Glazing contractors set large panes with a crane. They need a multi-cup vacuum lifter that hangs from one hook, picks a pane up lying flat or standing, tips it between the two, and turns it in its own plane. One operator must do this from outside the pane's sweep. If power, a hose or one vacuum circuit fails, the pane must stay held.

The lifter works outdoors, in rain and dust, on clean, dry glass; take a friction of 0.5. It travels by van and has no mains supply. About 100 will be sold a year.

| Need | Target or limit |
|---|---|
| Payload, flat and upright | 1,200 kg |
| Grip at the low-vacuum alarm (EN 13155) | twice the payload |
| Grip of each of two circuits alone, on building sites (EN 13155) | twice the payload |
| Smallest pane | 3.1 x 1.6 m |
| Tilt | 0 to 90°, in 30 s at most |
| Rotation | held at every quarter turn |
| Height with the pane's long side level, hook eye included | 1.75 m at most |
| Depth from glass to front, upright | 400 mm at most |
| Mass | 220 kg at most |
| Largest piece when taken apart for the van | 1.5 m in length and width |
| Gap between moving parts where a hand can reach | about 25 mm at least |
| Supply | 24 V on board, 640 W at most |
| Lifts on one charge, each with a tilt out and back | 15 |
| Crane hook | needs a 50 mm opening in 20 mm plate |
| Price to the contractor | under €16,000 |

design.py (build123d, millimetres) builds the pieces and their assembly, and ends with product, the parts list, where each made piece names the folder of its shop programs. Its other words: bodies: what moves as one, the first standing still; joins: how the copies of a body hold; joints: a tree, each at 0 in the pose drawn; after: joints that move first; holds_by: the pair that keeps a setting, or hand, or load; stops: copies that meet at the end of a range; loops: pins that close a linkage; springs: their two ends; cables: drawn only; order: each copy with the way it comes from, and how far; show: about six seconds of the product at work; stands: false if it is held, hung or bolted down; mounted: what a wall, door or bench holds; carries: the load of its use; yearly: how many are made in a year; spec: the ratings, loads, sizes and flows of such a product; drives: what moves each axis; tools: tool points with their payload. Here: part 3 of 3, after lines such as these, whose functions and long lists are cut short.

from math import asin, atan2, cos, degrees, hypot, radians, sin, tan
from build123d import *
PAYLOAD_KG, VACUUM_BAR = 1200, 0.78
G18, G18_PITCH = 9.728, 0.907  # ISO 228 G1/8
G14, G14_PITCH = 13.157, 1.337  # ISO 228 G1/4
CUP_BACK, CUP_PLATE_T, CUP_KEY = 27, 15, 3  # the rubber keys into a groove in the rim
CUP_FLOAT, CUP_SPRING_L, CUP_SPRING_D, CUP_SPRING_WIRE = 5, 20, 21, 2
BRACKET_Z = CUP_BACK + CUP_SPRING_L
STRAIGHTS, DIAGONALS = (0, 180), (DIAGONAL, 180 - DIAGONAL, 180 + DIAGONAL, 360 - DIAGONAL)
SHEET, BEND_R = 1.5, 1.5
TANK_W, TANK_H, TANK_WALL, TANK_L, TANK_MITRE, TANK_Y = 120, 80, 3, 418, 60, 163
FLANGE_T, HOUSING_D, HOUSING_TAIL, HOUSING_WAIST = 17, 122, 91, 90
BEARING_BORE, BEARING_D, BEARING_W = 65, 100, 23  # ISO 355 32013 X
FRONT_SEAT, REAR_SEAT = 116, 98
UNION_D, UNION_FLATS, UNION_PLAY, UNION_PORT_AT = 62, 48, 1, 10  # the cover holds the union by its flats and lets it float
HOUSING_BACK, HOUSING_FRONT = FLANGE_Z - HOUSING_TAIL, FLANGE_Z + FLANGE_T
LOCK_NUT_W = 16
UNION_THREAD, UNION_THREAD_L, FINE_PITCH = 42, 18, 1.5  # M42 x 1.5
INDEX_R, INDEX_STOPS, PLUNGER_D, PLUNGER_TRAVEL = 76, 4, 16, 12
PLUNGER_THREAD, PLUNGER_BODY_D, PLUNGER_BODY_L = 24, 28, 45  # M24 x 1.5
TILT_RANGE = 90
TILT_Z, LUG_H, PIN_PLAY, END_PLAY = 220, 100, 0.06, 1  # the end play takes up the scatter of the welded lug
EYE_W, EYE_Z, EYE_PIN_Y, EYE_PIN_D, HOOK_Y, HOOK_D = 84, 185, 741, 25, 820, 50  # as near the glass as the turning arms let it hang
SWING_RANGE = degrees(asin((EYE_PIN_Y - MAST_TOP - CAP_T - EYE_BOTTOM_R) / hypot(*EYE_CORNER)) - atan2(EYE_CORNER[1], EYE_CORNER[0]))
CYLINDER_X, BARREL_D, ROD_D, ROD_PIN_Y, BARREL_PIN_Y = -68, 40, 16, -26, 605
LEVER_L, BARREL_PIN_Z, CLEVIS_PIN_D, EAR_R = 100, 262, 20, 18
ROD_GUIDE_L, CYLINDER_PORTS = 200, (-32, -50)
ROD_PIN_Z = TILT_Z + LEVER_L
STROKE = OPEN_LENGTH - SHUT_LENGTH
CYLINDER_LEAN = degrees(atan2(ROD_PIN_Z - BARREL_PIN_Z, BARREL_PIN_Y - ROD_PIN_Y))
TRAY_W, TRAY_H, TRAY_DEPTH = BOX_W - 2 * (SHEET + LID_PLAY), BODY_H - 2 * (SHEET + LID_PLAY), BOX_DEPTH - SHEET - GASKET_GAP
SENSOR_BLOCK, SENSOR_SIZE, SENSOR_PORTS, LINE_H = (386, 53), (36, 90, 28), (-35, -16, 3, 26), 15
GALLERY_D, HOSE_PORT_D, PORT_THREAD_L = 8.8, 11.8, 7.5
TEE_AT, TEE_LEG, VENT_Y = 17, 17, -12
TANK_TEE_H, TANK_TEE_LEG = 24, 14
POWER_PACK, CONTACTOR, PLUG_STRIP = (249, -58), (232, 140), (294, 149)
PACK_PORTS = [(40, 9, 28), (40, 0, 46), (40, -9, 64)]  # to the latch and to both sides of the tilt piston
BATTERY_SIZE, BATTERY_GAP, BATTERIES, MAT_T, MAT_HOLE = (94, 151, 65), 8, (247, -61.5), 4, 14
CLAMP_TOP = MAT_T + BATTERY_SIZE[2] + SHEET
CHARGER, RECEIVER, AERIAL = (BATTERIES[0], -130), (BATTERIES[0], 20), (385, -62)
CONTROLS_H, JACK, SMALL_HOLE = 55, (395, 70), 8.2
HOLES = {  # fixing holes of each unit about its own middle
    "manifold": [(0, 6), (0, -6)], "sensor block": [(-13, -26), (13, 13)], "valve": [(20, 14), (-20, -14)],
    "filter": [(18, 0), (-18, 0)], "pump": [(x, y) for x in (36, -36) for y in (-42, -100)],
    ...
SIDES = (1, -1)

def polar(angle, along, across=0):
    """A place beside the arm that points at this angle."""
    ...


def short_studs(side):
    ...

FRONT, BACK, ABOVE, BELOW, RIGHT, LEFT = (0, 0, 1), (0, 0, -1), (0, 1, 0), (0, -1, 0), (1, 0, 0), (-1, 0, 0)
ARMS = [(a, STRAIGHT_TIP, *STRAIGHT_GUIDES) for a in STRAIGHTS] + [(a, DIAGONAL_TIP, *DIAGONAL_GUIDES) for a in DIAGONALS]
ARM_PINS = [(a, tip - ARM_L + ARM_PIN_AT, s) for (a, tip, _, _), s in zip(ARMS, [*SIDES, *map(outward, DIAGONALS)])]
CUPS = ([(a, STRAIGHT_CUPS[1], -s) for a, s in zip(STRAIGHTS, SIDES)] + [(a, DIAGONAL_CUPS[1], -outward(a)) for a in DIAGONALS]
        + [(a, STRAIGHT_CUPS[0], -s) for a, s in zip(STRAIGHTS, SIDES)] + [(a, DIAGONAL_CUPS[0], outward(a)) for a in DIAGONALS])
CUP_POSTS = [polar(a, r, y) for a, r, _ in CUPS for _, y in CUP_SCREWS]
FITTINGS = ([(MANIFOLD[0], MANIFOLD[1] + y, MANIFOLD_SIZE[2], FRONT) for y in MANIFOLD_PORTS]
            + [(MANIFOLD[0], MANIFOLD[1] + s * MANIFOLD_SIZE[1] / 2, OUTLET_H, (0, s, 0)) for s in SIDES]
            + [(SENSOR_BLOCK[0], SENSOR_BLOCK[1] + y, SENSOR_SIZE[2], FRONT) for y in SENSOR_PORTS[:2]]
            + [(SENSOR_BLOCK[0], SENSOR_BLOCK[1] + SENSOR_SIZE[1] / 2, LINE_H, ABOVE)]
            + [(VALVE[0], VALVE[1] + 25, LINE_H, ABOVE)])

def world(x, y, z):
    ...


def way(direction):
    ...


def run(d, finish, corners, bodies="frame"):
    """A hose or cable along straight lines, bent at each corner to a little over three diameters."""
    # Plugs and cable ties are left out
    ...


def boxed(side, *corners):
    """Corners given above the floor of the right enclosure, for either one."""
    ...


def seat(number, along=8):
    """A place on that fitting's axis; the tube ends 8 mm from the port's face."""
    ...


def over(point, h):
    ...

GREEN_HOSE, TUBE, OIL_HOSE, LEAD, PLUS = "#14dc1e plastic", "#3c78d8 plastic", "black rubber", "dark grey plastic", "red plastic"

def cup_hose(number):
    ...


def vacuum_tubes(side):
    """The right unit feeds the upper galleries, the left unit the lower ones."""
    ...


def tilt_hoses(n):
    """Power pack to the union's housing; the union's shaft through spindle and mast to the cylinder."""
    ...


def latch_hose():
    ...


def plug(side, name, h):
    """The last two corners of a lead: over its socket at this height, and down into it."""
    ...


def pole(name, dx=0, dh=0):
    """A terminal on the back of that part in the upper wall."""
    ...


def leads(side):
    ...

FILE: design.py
def power_cables():
    tab_x, upper_y, lower_y = BATTERIES[0] + 53.5, *(BATTERIES[1] + s * (BATTERY_SIZE[1] + BATTERY_GAP) / 2 - 60 for s in SIDES)
    plus, minus = (tab_x, upper_y, MAT_T + 46), (tab_x, lower_y, MAT_T + 46)
    line, load = ((CONTACTOR[0] + x, CONTACTOR[1] - 12, 36) for x in (-10, 10))
    motor_y, charger_h = POWER_PACK[1] + 143, CLAMP_TOP + 10

    def across(x, y, wide, level):
        """Down through the left floor, round the hub inside the frame, wide of the oil hoses and up through the right floor."""
        half = [(x, y, -4), (x, wide, level), (215, -47, level), (115, -47, level), (50, -85, level)]
        return boxed(-1, *half) + boxed(1, *reversed(half))

    return [
        run(4, LEAD, boxed(-1, (tab_x, lower_y, MAT_T + 18), (tab_x, -160, 22), (tab_x, -160, 74), (tab_x, -62, 74), (tab_x, -62, 22), (tab_x, upper_y, MAT_T + 18))),  # series link
        run(4, PLUS, boxed(-1, plus, (tab_x, -20, 50), (300, 20, 66), (300, 90, 70), (313, 125, 70), (313, 175, 55), pole("motor breaker", -5))),
        run(3, PLUS, boxed(-1, pole("motor breaker", -3, -5), (315, 186, 50), (288, 186, 50), pole("control breaker", 4, -5))),  # battery plus, looped on
        run(3, PLUS, boxed(-1, pole("control breaker", -4), (280, 183, 55), (300, 180, 66), (348, 183, 64), pole("main switch", -4, 4))),
        run(3, PLUS, boxed(-1, pole("main switch", 3, -5), (355, 184, 50), (340, 172, 34), *plug(-1, "supply", 34))),
        run(3, LEAD, boxed(-1, minus, (312, -190, 50), (312, -165, 80), (304, -90, 88), (298, 90, 88), (292, 150, 60), (296, 176, 40), (296, 176, 8))),
        run(4, PLUS, boxed(-1, pole("motor breaker", 5), (323, 178, 55), (357, 174, 55), (357, 110, 57), (358, 75, 42), (358, 20, 14), (342, -38, 20), (327, -60, 20)) + across(327, -60, -82, -68)
            + boxed(1, (327, -60, 84), (280, 20, 84), (236, 80, 84), (226, 100, 60), over(line, 56), line)),  # motor breaker to contactor
        run(4, LEAD, boxed(-1, minus, (320, -196, 50), (320, -165, 74), (321, -67, 74)) + across(321, -67, -82, -58)
            + boxed(1, (321, -67, 92), (290, -30, 92), (289, 25, 90), (293, 60, 56), (284, 102, 40), (257, 102, 52), (257, motor_y, 52))),  # motor return
        run(4, PLUS, boxed(1, load, over(load, 56), (load[0], motor_y, 56))),
        run(7, LEAD, boxed(-1, *reversed(plug(-1, "loom", 39)), (314, 101, 39), (302, 30, 24), (303, 0, 22), (322, -51, 26)) + across(322, -51, -40, -42)
            + boxed(1, (322, -51, 72), (304, 20, 66), *plug(1, "loom", 66))),  # loom, 20 cores
        run(3, LEAD, boxed(-1, pole("sounder"), (250, 182, 55), plug(-1, "sounder", 0)[1])),
        run(5, LEAD, boxed(-1, (226, RECEIVER[1] + 39, charger_h), *plug(-1, "radio", charger_h))),
        run(3, LEAD, boxed(-1, (270, RECEIVER[1] - 39, charger_h + 6), (270, -34, charger_h + 6), (300, -44, 93), (*AERIAL, 93), (*AERIAL, 10 - SHEET))),
        run(3, LEAD, boxed(1, (POWER_PACK[0], POWER_PACK[1] + 52, 85), (249, 10, 85), (262, 40, 92), (296, 100, 88), (292, 125, 80), *plug(1, "oil valves", 66))),
        run(3, LEAD, boxed(1, (CONTACTOR[0] + 20, 156, 24), (266, 156, 32), *plug(1, "contactor", 32))),
        run(3, LEAD, boxed(-1, (JACK[0], 13 - TRAY_H / 2, JACK[1]), (JACK[0], -198, JACK[1]), (370, -196, 91), (285, -196, 91), (267, -196, charger_h), (267, CHARGER[1] - 39, charger_h))),
        run(3, PLUS, boxed(-1, (267, CHARGER[1] + 39, charger_h), (267, -72, charger_h), (288, -50, 78), (292, 0, 78), (304, 85, 78), (304, 140, 66), (281, 176, 62), pole("control breaker", -3, 6))),
        run(3, LEAD, boxed(-1, (227, CHARGER[1] - 39, charger_h), (227, -212, charger_h), (306, -212, charger_h), minus)),
    ]


# Supply rails, from two 12 V 9 Ah batteries in series
#   24 V motor: 30 A breaker; 4 mm2 wires to the contactor and the 21 A motor of the power pack.
#   24 V control: 10 A breaker and key switch, 7 A at most. The board fuses each pump (4 A), the logic (2 A) and the stop chain (3 A) apart.
#   24 V stop chain: through both latching red buttons and the radio's stop relay; feeds the oil valves and the contactor coil, 1.8 A.
#   5 V logic: the board's regulator, 45 mA. A lithium cell keeps U2 and the sounder alive if the supply fails under load.
#   Charging: jack, 2 A charger, control breaker, batteries.
# Drivers and inputs (left units by their own leads; right units by the loom and the plug strip)
#   Vacuum pumps, 2 A each: Q1, Q2, switched by the pump switch on each tank, without U2.
#   Tilt and latch valves, 0.8 A each: Q3 to Q5.  Contactor: Q6.  Lamps: Q7 to Q9.  Sounder: Q10.
#   Vacuum switches at the cups, and the radio's keys for tilt and latch: inputs of U2.
#   Release valves, 0.25 A a coil: a green button or the radio applies. To release, the right guarded button gives the coils their plus
#   from the stop chain and the left one, 772 mm away, their minus; two keys of the radio do the same. U2 only watches these lines.
#   Without power the release valves stay as they are, the counterbalance valves hold the tilt and the latch springs in.
# The cable ways in the floors face the glass, and vent and drain the enclosures.
cables = ([cup_hose(n) for n in range(len(CUPS))] + [c for s in SIDES for c in vacuum_tubes(s)]
          + tilt_hoses(0) + tilt_hoses(1) + [latch_hose()] + [c for s in SIDES for c in leads(s)] + power_cables())


# ---------------------------------------------------------------- the product

def each(name, first, last=None):
    """The names of copies 1 to first, or first to last."""
    return [f"{name}-{n}" for n in (range(first, last + 1) if last else range(1, first + 1))]


def made(name, material, finish):
    return {name: {"folder": name.lower().replace(" ", "_"), "material": material, "finish": finish}}


def unit(bought, material, finish, grams, *threads):
    return {"bought": bought, "material": material, "finish": finish, "grams": grams, "threads": list(threads)}


def male(d, pitch, z0, z1):
    return {"male": True, "d": d, "pitch": pitch, "from": [0, 0, z0], "to": [0, 0, z1]}


def female(d, pitch, start, end):
    return {"male": False, "d": d, "pitch": pitch, "from": list(start), "to": list(end)}


def put(copies, source=None, travel=60):
    step = {"put": [copies] if isinstance(copies, str) else copies}
    return {**step, "from": way(source), "travel": travel} if source else step


def group(name, *steps):
    return {"group": name, "steps": list(steps)}


def locked(screws, washers, source, travel=60):
    """Each screw takes its lock washer first, and goes in with it."""
    return [step for screw, washer in zip(screws, washers) for step in (
        group(screw.lower(), put(screw), put(washer, [-v for v in source], 40)), put(f"@{screw.lower()}", source, travel))]


S355, DC01, PIN_STEEL, ALUMINIUM = "structural steel S355", "steel DC01", "alloy steel 42CrMo4", "aluminium 6061-T6"
QUENCHED = "wear steel 450 HB"
YELLOW, WHITE = "#fafa14 paint", "white paint"
CYLINDER = f"hydraulic cylinder 32/16, stroke {STROKE:.1f} on a stop tube, 500 bar, cushioned, with screwed clevis and double counterbalance valve"
LATCH = "threaded hydraulic pull cylinder M24 x 1.5, spring return, hardened index pin 16, stroke 12, 500 bar"
BEARING = "tapered roller bearing 32013 X, 65 x 100 x 23"
UNION = "hydraulic rotary union, 2 passages, G1/8 ports, 500 bar"
TRAYS, LIDS = ("Right tray-1", "Left tray-1"), ("Right lid-1", "Left lid-1")
ARM_SOCKETS = each("Straight socket", 2) + each("Diagonal socket", 4)
BRACKETS = each("Cup bracket", 8) + each("Socket bracket", 4)
RIGHT_STUDS, LEFT_STUDS = (len(short_studs(s)) for s in SIDES)
ALL_STUDS = RIGHT_STUDS + LEFT_STUDS + 2 * len(HOLES["module"])
PANEL_THREAD = male(22, 1, 0, -12)
PORT_THREAD = male(G18, G18_PITCH, 0, -7)
UP_THE_BARREL = (0, *polar(-CYLINDER_LEAN, 1))
CHEEKS = ("Cheek-1", "Left cheek-1")


def g18_port(mouth, inward, depth=8):
    return female(G18, G18_PITCH, mouth, Vector(mouth) + Vector(inward) * depth)

def tank_steps(n, s):
    mitre = radians(TANK_MITRE)
    return [group(f"tank {n}", put(f"Tank-{n}"), put(f"Tank boss-{n}", FRONT), put(f"Tank boss-{n + 2}", BACK),
                  *[put(f"Tank cap-{2 * n - 1 + k}", (s * e * cos(mitre), -s * sin(mitre), 0)) for k, e in enumerate(SIDES)]),
            put(f"@tank {n}", BACK, 120), put(f"Handle-{n}", (0, s, 0))]


def arm_steps(n, angle):
    cups = [n, n + 6] if angle in STRAIGHTS else [n]
    along = (*polar(angle, 1), 0)
    return [group(f"arm {n}", put(f"Arm-{n}"), put(f"Arm nut plate-{n}", [-v for v in along], 100),
                  put([f"Cup bracket-{c}" for c in cups], BACK), put(f"Arm guide-{n}", FRONT),
                  put([b for c in cups for b in each("Guide bush", 2 * c - 1, 2 * c)], BACK), put(f"Arm plug-{n}", along)),
            put(f"@arm {n}", along, 230), put(f"Arm pin-{n}", (*polar(angle, 0, ARM_PINS[n - 1][2]), 0), 90), put(f"Arm clip-{n}", along, 220),
            *locked([f"Arm bolt-{n}"], [f"Arm lock washer-{n}"], BACK, 40)]


def tray_steps(n, side):
    k, outside, inside = n - 1, (side, 0, 0), (-side, 0, 0)
    fitting = each("Tube fitting", len(FITTINGS) * k + 1, len(FITTINGS) * n)
    first, count = (1, RIGHT_STUDS) if side == 1 else (RIGHT_STUDS + 1, LEFT_STUDS)
    steps = [put(TRAYS[k]), put(each("Stud", first, first + count - 1) + each("Manifold stud", 2 * k + 1, 2 * n) + each("Sensor stud", 2 * k + 1, 2 * n), BACK)]
    if side == -1:
        steps += [put(each("Board standoff", 4) + each("Clamp standoff", 2), BACK),
                  put(["Sounder-1", "Control breaker-1", "Breaker-1", "Main switch-1"], ABOVE), put(each("Panel nut", 13, 16), BELOW, 30),
                  put("Aerial-1", BACK), put("Aerial nut-1", FRONT, 120)]
    steps += [put(f"Release button-{n}", ABOVE), put(f"Panel nut-{18 - k}", BELOW, 30)]
    for e, s in enumerate(SIDES):
        m = 2 * k + e + 1
        steps += [put(each("Clinch nut", 2 * m - 1, 2 * m), (0, -s, 0), 10),
                  put(f"Bulkhead coupler-{m}", (0, s, 0)), put(f"Panel nut-{m}", (0, -s, 0), 25),
                  put(f"Bulkhead elbow-{m}", outside), put(f"Panel nut-{m + 4}", inside, 25)]
    steps += [put(each("Grommet", 2 * k + 1, 2 * n), FRONT, 120),
              group(f"manifold {n}", put(f"Manifold-{n}"), put(fitting[:4], FRONT), put(fitting[4], ABOVE), put(fitting[5], BELOW)),
              put(f"@manifold {n}", FRONT, 120), put(each("Hose grommet", 2 * k + 1, 2 * n), outside, 20),
              put(each("Outlet fitting", 2 * k + 1, 2 * n), outside),
              group(f"sensors {n}", put(f"Sensor block-{n}"), put(f"Vacuum switch-{n}", FRONT), put(fitting[6:8] + [f"Gauge fitting-{n}"], FRONT), put(fitting[8], ABOVE)),
              put(f"@sensors {n}", FRONT, 120),
              group(f"valve {n}", put(f"Release valve-{n}"), put(fitting[9], ABOVE), put(f"Tee-{n}", BELOW), put(f"Vent filter-{n}", FRONT)),
              put(f"@valve {n}", FRONT, 120),
              group(f"pump {n}", put(f"Vacuum pump-{n}"), put(f"Check valve-{n}", ABOVE)), put(f"@pump {n}", FRONT, 120),
              put([f"Filter-{n}"] + (["Contactor-1", "Plug strip-1"] if side == 1 else []), FRONT, 120),
              put(each("Stud nut", first, first + count - 1 - (len(HOLES["power pack"]) if side == 1 else 0))
                  + each("Stud nut", ALL_STUDS + 4 * k + 1, ALL_STUDS + 4 * n), FRONT, 120)]
    return [group(f"tray {n}", *steps), put(f"@tray {n}", FRONT, 150),
            *locked(each("Tray screw", 4 * k + 1, 4 * n), each("Enclosure lock washer", 4 * k + 1, 4 * n), FRONT, 120)]


def lid_steps(n):
    screws, washers = each("Lid screw", 4 * n - 3, 4 * n), each("Enclosure lock washer", 4 * n + 5, 4 * n + 8)
    return [group(f"lid {n}", put(LIDS[n - 1]), put(f"Lid gasket-{n}", BACK), put([f"Gauge-{n}", f"Red button-{n}", f"Green button-{n}"], FRONT),
                  put([f"Gauge nut-{n}", f"Panel nut-{8 + n}", f"Panel nut-{10 + n}"], BACK)),
            put(f"@lid {n}", FRONT, 80), *locked(screws[:2], washers[:2], ABOVE, 20), *locked(screws[2:], washers[2:], BELOW, 20)]


def floats(value):
    return {f"float {n}": value for n in range(1, len(CUPS) + 1)}


product = {
    "name": "Twelve-cup vacuum lifter with tilt and rotation",
    "yearly": 100,
    "pieces": {
        **{k: v for name in ("Mast", "Mast foot", "Tilt pin", "Mast cap", "Cylinder anchor", "Cheek", "Left cheek", "Eye stop", "Hub disc", "Spindle",
                             "Lug", "Bolted lug", "Rear cover", "Deck", "Doubler", "Back plate", "Rib", "Straight socket", "Diagonal socket",
                             "Gusset", "Socket bracket", "Socket pad", "Tank", "Tank cap", "Tank boss") for k, v in made(name, S355, YELLOW).items()},
        **made("Lever", QUENCHED, YELLOW),  # its eye carries up to 430 MPa
        **made("Lifting eye", S355, WHITE), **made("Arm", S355, WHITE), **made("Arm nut plate", S355, WHITE), **made("Cup bracket", S355, WHITE),
        **made("Handle", "mild steel S235", YELLOW), **made("Bearing housing", "ductile iron", YELLOW),
        **made("Socket guide", DC01, YELLOW), **made("Arm guide", DC01, WHITE), **made("Battery clamp", DC01, WHITE),
        **made("Right tray", DC01, WHITE), **made("Left tray", DC01, WHITE), **made("Right lid", DC01, WHITE), **made("Left lid", DC01, WHITE),
        **made("Eye pin", PIN_STEEL, "zinc steel"), **made("Barrel pin", PIN_STEEL, "zinc steel"), **made("Rod pin", PIN_STEEL, "zinc steel"),
        **made("Guide bush", "phosphor bronze", "bronze"), **made("Cup spring", "spring steel", "zinc steel"),
        **made("Cup plate", ALUMINIUM, "#696964 anodised aluminium"), **made("Cup seal", "rubber NBR", "#3a3a38 rubber"),
        **made("Lid gasket", "foam", "black foam"), **made("Cover seal", "foam", "black foam"),
        **made("Manifold", ALUMINIUM, "aluminium"), **made("Sensor block", ALUMINIUM, "aluminium"),
        **made("Battery mat", "rubber EPDM", "black rubber"), **made("Control board", "FR4", "green"),
        "Cylinder barrel": unit(CYLINDER, "steel", WHITE, 3200, *[g18_port((0, -40, z), BELOW) for z in CYLINDER_PORTS]),
        "Cylinder rod": unit(CYLINDER, "steel", "chrome", 980),
        "Bearing outer ring": unit(BEARING, "steel", "steel", 200),
        "Bearing inner ring": unit(BEARING, "steel", "steel", 430),
        "Shaft seal": unit("radial shaft seal DIN 3760 80 x 100 x 10", "rubber NBR", "black rubber", 45),
        "Lock nut": unit("bearing nut with nylon insert GUK 13, M65 x 2", "steel", "steel", 230, female(BEARING_BORE, 2, (0, 0, 0), (0, 0, LOCK_NUT_W))),
        "Union shaft": unit(UNION, "steel", "steel", 300, male(UNION_THREAD, FINE_PITCH, 0, 14), *[g18_port((s * UNION_PORT_AT, 0, 14), BACK) for s in SIDES]),
        "Union housing": unit(UNION, "steel", "zinc steel", 530, *[g18_port((UNION_FLATS / 2, s * UNION_PORT_AT, -25), LEFT) for s in SIDES]),
        "Plunger body": unit(LATCH, "steel", "blackened steel", 170, male(PLUNGER_THREAD, FINE_PITCH, 0, FLANGE_T), g18_port((0, 0, -PLUNGER_BODY_L), FRONT)),
        "Plunger": unit(LATCH, "steel", "chrome", 70),
        "Oil hose end": unit("swaged swivel hose end G1/8 with seal, for 2 mm bore hose, 630 bar", "steel", "zinc steel", 20, PORT_THREAD),
        "Oil hose elbow": unit("swaged swivel elbow G1/8 with seal, for 2 mm bore hose, 630 bar", "steel", "zinc steel", 25, PORT_THREAD),
        "Arm pin": unit("clevis pin 12 x 75 with clip groove", "steel", "zinc steel", 72),
        "Arm plug": unit("ribbed tube plug 60 x 60", "LDPE", "white plastic", 11),
        "Hose clip": unit("P-clip 12 x 16", "stainless steel 304", "stainless", 7),
        "Shoulder screw": unit("shoulder screw ISO 7379 10 x 30, M8", "steel", "blackened steel", 33, male(8, 1.25, -30, -43)),
        "Inlet screen": unit("screw-in suction screen G1/4", "stainless steel 304", "stainless", 4, male(G14, G14_PITCH, 0, 6)),
        "Hose fitting": unit("push-in fitting G1/4 for 12 mm hose, with seal", "brass", "black plastic", 28, male(G14, G14_PITCH, 0, -6)),
        "Outlet fitting": unit("round push-in fitting G1/4 for 12 mm hose, inner hexagon, with seal", "brass", "black plastic", 25, male(G14, G14_PITCH, 0, -6)),
        "Tube fitting": unit("push-in fitting G1/8 for 8 mm tube, with seal", "brass", "nickel", 12, male(G18, G18_PITCH, 0, -6)),
        "Gauge fitting": unit("push-in fitting G1/8 for 4 mm tube, with seal", "brass", "nickel", 12, male(G18, G18_PITCH, 0, -6)),
        "Bulkhead coupler": unit("push-in bulkhead coupler 12 to 8 mm", "brass", "nickel", 35, PANEL_THREAD),
        "Bulkhead elbow": unit("push-in bulkhead elbow 12 to 8 mm", "acetal (POM)", GREEN_HOSE, 14, PANEL_THREAD),
        "Drain tap": unit("drain tap G1/8", "brass", "brass", 16, male(G18, G18_PITCH, 0, -7)),
        "Grommet": unit("open grommet 34 x 28", "rubber EPDM", "black rubber", 3),
        "Mast grommet": unit("open (slit) snap bushing 25 x 19 for an 8 mm wall", "PA6", "black plastic", 1.5),
        "Hose grommet": unit("open grommet 26 x 19", "rubber EPDM", "black rubber", 2),
        "Tilt bush": unit("acetal-lined wrapped bush ISO 3547 40 x 44 x 30, with grease pockets", "steel", "steel", 60),
        "Thrust washer": unit("acetal-lined thrust washer ISO 6525 24 x 42 x 1.5", "steel", "steel", 11),
        "Anchor bush": unit("PTFE-lined wrapped bush ISO 3547 20 x 22 x 20", "steel", "steel", 10),
        "Lever bush": unit("PTFE-lined wrapped bush ISO 3547 20 x 22 x 15", "steel", "steel", 8),
        "Tee": unit("push-in run tee G1/8 for 8 mm tube, swivelling, with seal", "brass", "nickel", 24, male(G18, G18_PITCH, 0, -6)),
        "Tank tee": unit("street tee G1/8, swivelling, with seal", "brass", "nickel", 40, male(G18, G18_PITCH, 0, -6),
                         g18_port((0, 0, TANK_TEE_H), BACK, 7), g18_port((TANK_TEE_LEG, 0, TANK_TEE_H / 2), LEFT, 7)),
        "Vent filter": unit("sintered breather G1/8", "brass", "bronze", 7, male(G18, G18_PITCH, 0, -6)),
        "Vacuum pump": unit("twin-head diaphragm vacuum pump 24 V 48 W, 35 L/min, -85 kPa", "aluminium", "aluminium", 1600,
                            female(G18, G18_PITCH, (0, 30, 50), (0, 22, 50))),
        "Check valve": unit("check valve G1/8 for 8 mm tube", "brass", "nickel", 45, male(G18, G18_PITCH, 0, -6)),
        "Release valve": unit("3/2 vacuum solenoid valve G1/8, bistable, two coils 24 V 6 W", "aluminium", "black plastic", 240,
                              *[female(G18, G18_PITCH, (0, 25 * s, LINE_H), (0, 17 * s, LINE_H)) for s in SIDES], female(G18, G18_PITCH, (0, VENT_Y, 30), (0, VENT_Y, 22))),
        "Filter": unit("inline vacuum filter for 8 mm tube", "PC", "clear", 25),
        "Vacuum switch": unit("vacuum switch G1/8, alarm at -68 kPa, 24 V", "brass", "blue plastic", 70, male(G18, G18_PITCH, 0, -6)),
        "Pump switch": unit("vacuum switch G1/8, closes at -73 and opens at -78 kPa, 24 V", "brass", "blue plastic", 70, male(G18, G18_PITCH, 0, -6)),
        "Gauge": unit("panel vacuum gauge 52 mm, 0 to -100 kPa, IP65", "steel", WHITE, 110, male(52, 1.5, 0, -20)),
        "Gauge nut": unit("gauge ring nut M52 x 1.5", "PA6", "black plastic", 5, female(52, 1.5, (0, 0, 0), (0, 0, 6))),
        "Red button": unit("lit latching stop button 22 mm, 24 V, 1 NC, IP65", "PC", "#f01414 plastic", 25, PANEL_THREAD),
        "Green button": unit("lit push button 22 mm, 24 V, 1 NO, IP65", "PC", GREEN_HOSE, 25, PANEL_THREAD),
        "Release button": unit("guarded push button 22 mm, 24 V, 1 NO, IP65", "PA6", "black plastic", 20, PANEL_THREAD),
        "Breaker": unit("thermal circuit breaker 30 A, 32 V DC, IP65", "PA6", "black plastic", 22, PANEL_THREAD),
        "Control breaker": unit("thermal circuit breaker 10 A, 32 V DC, IP65", "PA6", "black plastic", 22, PANEL_THREAD),
        "Main switch": unit("key switch 22 mm, 10 A, 24 V DC, key free in both positions, IP65", "PA6", "black plastic", 35, PANEL_THREAD),
        "Sounder": unit("panel piezo sounder 22 mm, 2.5 to 30 V, 10 mA, IP65", "PA6", "black plastic", 15, PANEL_THREAD),
        # The operator carries the transmitter, and works the lifter from outside the pane's sweep
        "Radio receiver": unit("radio remote control 24 V with stop relay and six relays; hand transmitter with stop, hold-to-run keys for tilt "
                               "and latch, apply key and two release keys", "ABS", "dark grey plastic", 150),
        "Aerial": unit("stub aerial 2.4 GHz, M8 panel mount, IP67", "TPU", "black rubber", 10, male(8, 1, 0, -10)),
        "Panel nut": unit("panel nut M22 x 1", "brass", "nickel", 4, female(22, 1, (0, 0, 0), (0, 0, 3))),
        "Power pack": unit("hydraulic power pack, motor 24 V 500 W, 0.3 L/min, relief valve at 480 bar, with 4/3 valve and 3/2 seat valve",
                           "steel", "dark grey paint", 5400, *[g18_port(p, LEFT) for p in PACK_PORTS]),
        "Contactor": unit("DC contactor 24 V 50 A", "PA6", "black plastic", 160),
        "Plug strip": unit("plug-in terminal block, 10 keyed sockets, 10 A", "PA6", "orange plastic", 60),
        "Battery": unit("sealed lead battery 12 V 9 Ah, 151 x 65 x 94", "ABS", "dark grey plastic", 2600),
        "Charger": unit("DC battery charger module 24 V 2 A", "aluminium", "aluminium", 140),
        # Lock washers keep the preload of the short screws in lug, arms, rear cover, trays and lids
        **{f"{place} lock washer": unit(f"ribbed conical lock washer DIN 9250 S, M{d}", "spring steel", "zinc steel", grams)
           for place, d, grams in (("Lug", 12, 1), ("Arm", 8, 0.5), ("Cover", 5, 0.2), ("Enclosure", 4, 0.1))},
        "Charging jack": {"bought": "JACK 5.5x2.1"}, "Jack nut": {"bought": "ISO4035 M8x1"}, "Arm clip": {"bought": "DIN6799 10"},
        "Aerial nut": {"bought": "ISO4035 M8x1"}, "Eye screw": {"bought": "ISO7380 M6x40"}, "Arm bolt": {"bought": "ISO4017 M8x25"},
        "Lug screw": {"bought": "ISO4762 M12x30"}, "Lug dowel": {"bought": "ISO2338 10x32"}, "Pin clip": {"bought": "DIN6799 12"},
        "Flange screw": {"bought": "ISO4762 M10x25"}, "Cover screw": {"bought": "ISO7380 M5x12"}, "Clip screw": {"bought": "ISO7380 M4x5"},
        "Tray screw": {"bought": "ISO7380 M4x8"}, "Lid screw": {"bought": "ISO7380 M4x8"}, "Clinch nut": {"bought": "CLINCH M4"},
        "Stud": {"bought": "STUD M4x12"}, "Manifold stud": {"bought": "STUD M4x45"}, "Sensor stud": {"bought": "STUD M4x38"}, "Stud nut": {"bought": "ISO10511 M4"},
        "Clamp standoff": {"bought": "STANDOFF M4x16"}, "Clamp screw": {"bought": "ISO4762 M4x65"},
        "Board standoff": {"bought": "STANDOFF M3x8"}, "Board screw": {"bought": "ISO7380 M3x6"},
    },
    "bodies": {
        "eye": ["Lifting eye-1"],
        "mast": ["Mast-1", "Mast foot-1", "Tilt pin-1", "Mast cap-1", "Cylinder anchor-1", "Eye stop-1", "Eye pin-1", *CHEEKS, *each("Eye screw", 2),
                 *each("Mast grommet", 2), "Anchor bush-1"],
        "barrel": ["Cylinder barrel-1", "Barrel pin-1", "Pin clip-2", *each("Oil hose end", 6, 7)],
        "rod": ["Cylinder rod-1", "Rod pin-1", "Pin clip-1"],
        "hub": ["Hub disc-1", "Spindle-1", "Lug-1", "Bolted lug-1", "Lug dowel-1", "Lever-1", "Lever bush-1", "Lock nut-1", "Union shaft-1",
                *[copy for name in ("Lug screw", "Lug lock washer", "Tilt bush", "Thrust washer", "Bearing inner ring", "Oil hose end") for copy in each(name, 2)]],
        "plunger": ["Plunger-1"],
        "frame": [copy for count, names in {
            1: ("Deck", "Doubler", "Back plate", "Bearing housing", "Shaft seal", "Plunger body", "Union housing", "Rear cover", "Cover seal",
                "Right tray", "Left tray", "Right lid", "Left lid", "Breaker", "Control breaker", "Main switch", "Sounder", "Charging jack",
                "Jack nut", "Power pack", "Contactor", "Plug strip", "Battery mat", "Battery clamp", "Charger", "Control board",
                "Radio receiver", "Aerial", "Aerial nut"),
            2: ("Bearing outer ring", "Rib", "Straight socket", "Tank", "Drain tap", "Handle", "Hose clip", "Clip screw", "Manifold", "Sensor block",
                "Vacuum pump", "Check valve", "Release valve", "Filter", "Gauge fitting", "Vacuum switch", "Gauge", "Gauge nut", "Red button",
                "Green button", "Release button", "Battery", "Clamp standoff", "Clamp screw", "Tee", "Vent filter", "Tank tee", "Pump switch", "Lid gasket"),
            3: ("Oil hose elbow",),
            4: ("Diagonal socket", "Gusset", "Socket bracket", "Tank cap", "Tank boss", "Grommet", "Hose grommet", "Bulkhead coupler", "Bulkhead elbow",
                "Board standoff", "Board screw", "Manifold stud", "Sensor stud", "Cover screw", "Cover lock washer", "Outlet fitting"),
            6: ("Socket guide", "Socket pad", "Arm", "Arm nut plate", "Arm plug", "Arm guide", "Arm pin", "Arm clip", "Arm bolt", "Arm lock washer"),
            8: ("Flange screw", "Cup bracket", "Tray screw", "Lid screw", "Clinch nut"),
            16: ("Enclosure lock washer",), 18: ("Panel nut",), 22: ("Tube fitting",), 24: ("Guide bush", "Cup spring"), 28: ("Stud",), 36: ("Stud nut",),
        }.items() for name in names for copy in each(name, count)] + each("Oil hose end", 3, 5),
        **{f"cup {n}": [f"Cup plate-{n}", f"Cup seal-{n}", f"Inlet screen-{n}", f"Hose fitting-{n}", *each("Shoulder screw", 2 * n - 1, 2 * n)]
           for n in range(1, len(CUPS) + 1)},
    },
    "joins": [
        # MAG fillet welds of 0.7 x the thinner wall; full butt welds at the mast's foot and cap and at the lever.
        # The tilt pin's two weld bevels are filled and capped with a 5 mm fillet.
        # The spindle hangs on its thread, screwed home against its shoulder; its weld only locks it.
        # The bevels that the welder grinds on mast and lever are drawn filled
        *[["Mast-1", other, "weld"] for other in ("Mast foot-1", "Mast cap-1", "Cylinder anchor-1", *CHEEKS)], ["Mast foot-1", "Tilt pin-1", "weld"],
        *[[other, cheek, "weld"] for other in ("Mast cap-1", "Eye stop-1") for cheek in CHEEKS],
        *[["Hub disc-1", other, "weld"] for other in ("Spindle-1", "Lug-1")], ["Lug-1", "Lever-1", "weld"],
        *[["Deck-1", other, "weld"] for other in ("Doubler-1", *each("Rib", 2), *each("Tank", 2), *ARM_SOCKETS)],
        *[["Back plate-1", other, "weld"] for other in ARM_SOCKETS + each("Tank", 2)],
        *[[f"Gusset-{n}", socket, "weld"] for n, straight in enumerate((1, 2, 2, 1), 1) for socket in (f"Diagonal socket-{n}", f"Straight socket-{straight}")],
        *[[f"Tank-{n}", other, "weld"] for n in (1, 2) for other in (f"Handle-{n}", f"Tank boss-{n}", f"Tank boss-{n + 2}", *each("Tank cap", 2 * n - 1, 2 * n))],
        *[[*pair, "weld"] for pair in zip(BRACKETS, each("Arm", 6) + each("Arm", 2) + each("Diagonal socket", 4))],
        *[[*pair, "weld"] for pair in zip(each("Socket guide", 6) + each("Arm guide", 6), ARM_SOCKETS + each("Arm", 6))],
        *[[*pair, "weld"] for pair in zip(each("Socket pad", 6) + each("Arm nut plate", 6), ARM_SOCKETS + each("Arm", 6))],
        # Pressed, snapped and moulded; bought bushes, plugs, seal and self-clinching parts are drawn at their fitted size
        ["Tilt bush-1", "Bolted lug-1", "press"], ["Tilt bush-2", "Lug-1", "press"], ["Lug dowel-1", "Hub disc-1", "press"],
        ["Anchor bush-1", "Cylinder anchor-1", "press"], ["Lever bush-1", "Lever-1", "press"],
        *[[grommet, "Mast-1", "snap"] for grommet in each("Mast grommet", 2)],
        *[[bush, BRACKETS[n // 2], "press"] for n, bush in enumerate(each("Guide bush", 24))],
        *[[part, "Bearing housing-1", "press"] for part in ("Shaft seal-1", *each("Bearing outer ring", 2))],
        *[[cone, "Spindle-1", "press"] for cone in each("Bearing inner ring", 2)],
        *[[*pair, "press"] for pair in zip(each("Arm plug", 6), each("Arm", 6))],
        *[[*pair, "overmould"] for pair in zip(each("Cup seal", 12), each("Cup plate", 12))],
        *[[*pair, "press"] for pair in zip(each("Stud", ALL_STUDS), [TRAYS[0]] * RIGHT_STUDS + [TRAYS[1]] * LEFT_STUDS + ["Battery clamp-1"] * 4)],
        *[[copy, TRAYS[n // count], "press"] for name, count in (("Manifold stud", 2), ("Sensor stud", 2), ("Clinch nut", 4))
          for n, copy in enumerate(each(name, 2 * count))],
        *[[copy, TRAYS[1], "press"] for copy in each("Board standoff", 4) + each("Clamp standoff", 2)],
        # Foam seals are self-adhesive
        *[[*pair, "glue"] for pair in zip([*each("Lid gasket", 2), "Cover seal-1"], [*LIDS, "Rear cover-1"])],
    ],
    "joints": [
        {"name": "swing", "type": "hinge", "on": "eye", "moves": "mast", "at": world(0, EYE_PIN_Y, EYE_Z), "axis": way(RIGHT),
         "range": [-SWING_RANGE, SWING_RANGE], "holds_by": "load"},
        {"name": "tilt", "type": "hinge", "on": "mast", "moves": "hub", "at": world(0, 0, TILT_Z), "axis": way(LEFT), "range": [0, TILT_RANGE]},
        {"name": "cylinder swivel", "type": "hinge", "on": "mast", "moves": "barrel", "at": world(CYLINDER_X, BARREL_PIN_Y, BARREL_PIN_Z), "axis": way(RIGHT)},
        {"name": "stroke", "type": "slide", "on": "barrel", "moves": "rod", "at": world(CYLINDER_X, ROD_PIN_Y, ROD_PIN_Z),
         "axis": way(UP_THE_BARREL), "range": [0, STROKE]},
        {"name": "rotation", "type": "hinge", "on": "hub", "moves": "frame", "at": world(0, 0, FRONT_SEAT), "axis": way(FRONT),
         "after": {"index": PLUNGER_TRAVEL}, "holds_by": ["Plunger-1", "Hub disc-1"]},
        {"name": "index", "type": "slide", "on": "frame", "moves": "plunger", "at": world(0, INDEX_R, HOUSING_FRONT), "axis": way(BACK), "range": [0, PLUNGER_TRAVEL]},
        *[{"name": f"float {n}", "type": "slide", "on": "frame", "moves": f"cup {n}", "at": world(*polar(a, r), CUP_BACK), "axis": way(FRONT), "range": [0, CUP_FLOAT]}
          for n, (a, r, _) in enumerate(CUPS, 1)],
    ],
    "loops": [{"between": ["rod", "hub"], "at": world(CYLINDER_X, ROD_PIN_Y, ROD_PIN_Z), "axis": way(RIGHT)}],
    "stops": [
        *[{"joint": "swing", "at": s * SWING_RANGE, "between": ["Lifting eye-1", "Eye stop-1"]} for s in SIDES],
        *[{"joint": "stroke", "at": end, "between": ["Cylinder rod-1", "Cylinder barrel-1"]} for end in (0, STROKE)],
        *[{"joint": "index", "at": end, "between": ["Plunger-1", "Plunger body-1"]} for end in (0, PLUNGER_TRAVEL)],
        *[{"joint": f"float {n}", "at": 0, "between": [f"Shoulder screw-{2 * n}", bracket]} for n, bracket in enumerate(BRACKETS, 1)],
        *[{"joint": f"float {n}", "at": CUP_FLOAT, "between": [f"Cup plate-{n}", f"Guide bush-{2 * n}"]} for n in range(1, len(CUPS) + 1)],
    ],
    "springs": [
        *[{"copy": f"Cup spring-{n + 1}", "from": [f"cup {n // 2 + 1}", world(*p, CUP_BACK)], "to": ["frame", world(*p, BRACKET_Z)]} for n, p in enumerate(CUP_POSTS)],
    ],
    # Tilt: 480 bar on the 32 mm piston is 38.6 kN, 36.7 kN after the seals, on an arm of 97 mm at 0 degrees and 23 mm at 90; the rod buckles at 72 kN.
    # A full load 50 mm off centre asks 3,300 N m upright with friction and speeding up. Flat it asks 590, of 840 pushing and 630 pulling.
    # The screwed clevis sets the flat end, 13 degrees short of dead centre. The pump's 0.3 L/min take 240 W of the motor's 500.
    # Latch: 480 bar on 113 mm2 is 4.8 kN after spring and seals; a full load 10 mm off centre binds the pin with 0.9 kN at most.
    "drives": [{"joint": "tilt", "by": ["Cylinder barrel-1", "Cylinder rod-1"], "rated": 3550, "peak": 3550, "speed": 4.4, "brake": True},
               {"joint": "index", "by": ["Plunger body-1", "Plunger-1"], "rated": 4800, "peak": 4800, "speed": 44}],
    "tools": [{"on": f"Cup plate-{n}", "at": world(*polar(a, r), 0), "payload_kg": PAYLOAD_KG / len(CUPS)} for n, (a, r, _) in enumerate(CUPS, 1)],
    "cables": cables,
    "order": [
        # Frame weldment
        put("Deck-1"), put(["Doubler-1", *each("Rib", 2)], FRONT), put(ARM_SOCKETS, BACK, 100), put(each("Gusset", 4), BACK, 100),
        *tank_steps(1, 1), *tank_steps(2, -1),
        put("Back plate-1", BACK), put(each("Socket bracket", 4) + each("Socket pad", 6), BACK), put(each("Socket guide", 6), FRONT),
        put(each("Guide bush", 17, 24), BACK), put(each("Drain tap", 2), BACK),
        # Mast, hub and bearings
        group("mast", put("Mast-1"), put("Mast foot-1", BELOW), put("Tilt pin-1", RIGHT, 120), put("Mast cap-1", ABOVE), put("Cylinder anchor-1", LEFT),
              group("fork", put("Eye stop-1"), put("Cheek-1", RIGHT), put("Left cheek-1", LEFT)),
              put("@fork", ABOVE, 100), put("Anchor bush-1", LEFT)),
        group("bolted lug", put("Bolted lug-1"), put("Thrust washer-1", LEFT), put("Tilt bush-1", LEFT)),
        group("housing", put("Bearing housing-1"), put(["Bearing outer ring-1", "Bearing inner ring-1"], FRONT), put("Shaft seal-1", FRONT),
              put(["Plunger body-1", "Plunger-1"], BACK), put("Oil hose end-5", BACK)),
        group("hub", put("Hub disc-1"), put("Spindle-1", BACK), put("Lug-1", FRONT), put("Lever-1", FRONT),
              put("Lever bush-1", LEFT), put("Thrust washer-2", RIGHT), put("Tilt bush-2", RIGHT), put("@mast", RIGHT, 220),
              put("@bolted lug", RIGHT), put("Lug dowel-1", BACK, 130), *locked(each("Lug screw", 2), each("Lug lock washer", 2), BACK, 130),
              put("@housing", BACK, 130), put(["Bearing outer ring-2", "Bearing inner ring-2"], BACK, 80), put("Lock nut-1", BACK)),
        put("@hub", FRONT, 150), put(each("Flange screw", 8), BACK, 120),
        group("union", put(["Union shaft-1", "Union housing-1"]), put(each("Oil hose end", 2), FRONT)), put("@union", BACK, 80),
        group("cover", put("Rear cover-1"), put("Cover seal-1", FRONT)), put("@cover", BACK),
        *locked(each("Cover screw", 4), each("Cover lock washer", 4), BACK), put(each("Oil hose end", 3, 4), RIGHT),
        # Cylinder and eye
        put(["Cylinder barrel-1", "Cylinder rod-1"], FRONT, 120), put(["Barrel pin-1", "Rod pin-1"], LEFT), put(each("Pin clip", 2), FRONT, 30),
        put(each("Oil hose end", 6, 7), UP_THE_BARREL, 30), put(each("Mast grommet", 2), BACK, 20),
        put("Lifting eye-1", ABOVE, 120), put("Eye pin-1", RIGHT), put(each("Eye screw", 2), BACK),
        # Enclosures
        *tray_steps(1, 1), *tray_steps(2, -1), put(each("Tank tee", 2), FRONT, 120),
        {"put": ["Pump switch-1"], "path": [way((-10, 0, 0)), way((0, -40, 0)), way((0, 0, 120))]},
        {"put": ["Pump switch-2"], "path": [way((10, 0, 0)), way((0, 0, 120))]}, put(each("Tube fitting", 21, 22), FRONT, 120),
        group("pack", put("Power pack-1"), *[put(elbow, RIGHT) for elbow in each("Oil hose elbow", 3)]),
        put("@pack", FRONT, 120), put(each("Stud nut", RIGHT_STUDS - 3, RIGHT_STUDS), FRONT, 120),
        put("Charging jack-1", BELOW), put("Jack nut-1", ABOVE, 15), put("Control board-1", FRONT, 120), put(each("Board screw", 4), FRONT, 120),
        put("Battery mat-1", FRONT, 120), put(each("Battery", 2), FRONT, 120),
        group("clamp", put("Battery clamp-1"), put(each("Stud", ALL_STUDS - 3, ALL_STUDS), BACK), put(["Charger-1", "Radio receiver-1"], FRONT),
              put(each("Stud nut", ALL_STUDS - 3, ALL_STUDS), FRONT)),
        put("@clamp", FRONT), put(each("Clamp screw", 2), FRONT, 120), *lid_steps(1), *lid_steps(2),
        # Arms and cups
        *[step for n, arm in enumerate(ARMS, 1) for step in arm_steps(n, arm[0])],
        put(each("Hose clip", 2), BELOW, 20), put(each("Clip screw", 2), BELOW, 20), put(each("Cup spring", 24), BACK),
        *[step for n in range(1, len(CUPS) + 1) for step in (
            group(f"cup {n}", put(f"Cup plate-{n}"), put(f"Cup seal-{n}", BACK), put(f"Inlet screen-{n}", BACK), put(f"Hose fitting-{n}", FRONT)),
            put(f"@cup {n}", BACK), put(each("Shoulder screw", 2 * n - 1, 2 * n), FRONT, 120))],
    ],
    "show": [
        {"move": floats(CUP_FLOAT), "seconds": 0.4},
        {"move": floats(0), "seconds": 0.4},
        {"move": {"index": PLUNGER_TRAVEL}, "seconds": 0.3},
        {"move": {"rotation": 180}, "seconds": 2},
        {"move": {"index": 0}, "seconds": 0.3},
        {"move": {"tilt": TILT_RANGE}, "seconds": 1.8},
        {"move": {"tilt": 0}, "seconds": 1.5},
    ],
    # The eye hangs in front of the turning arms, so at 0 degrees of tilt the lifter leans 6 degrees empty and 14 at full load.
    "stands": False,
    "mounted": ["Lifting eye-1"],
    # At -73 kPa a cup pulls 4.9 kN: twelve hold a flat pane 5.0 times over, and an upright one 2.5 times at a friction of 0.5.
    # One circuit alone holds half of that.
    "carries": [{"on": each("Cup plate", len(CUPS)), "newtons": round(PAYLOAD_KG * 9.81)}],
    "spec": {"grams": 195000, "size": [2740, None, 1581], "volts": 24, "watts": 640, "flows": [
        {"of": "air", "bar": VACUUM_BAR, "bore": 5, "in": world(*inlet), "out": world(*outlet)} for side in SIDES for inlet, outlet in (
            boxed(side, *(seat(n, -PORT_THREAD_L - 2) for n in pair)) for pair in ((4, 1), (5, 2), (7, 8)))]},
}
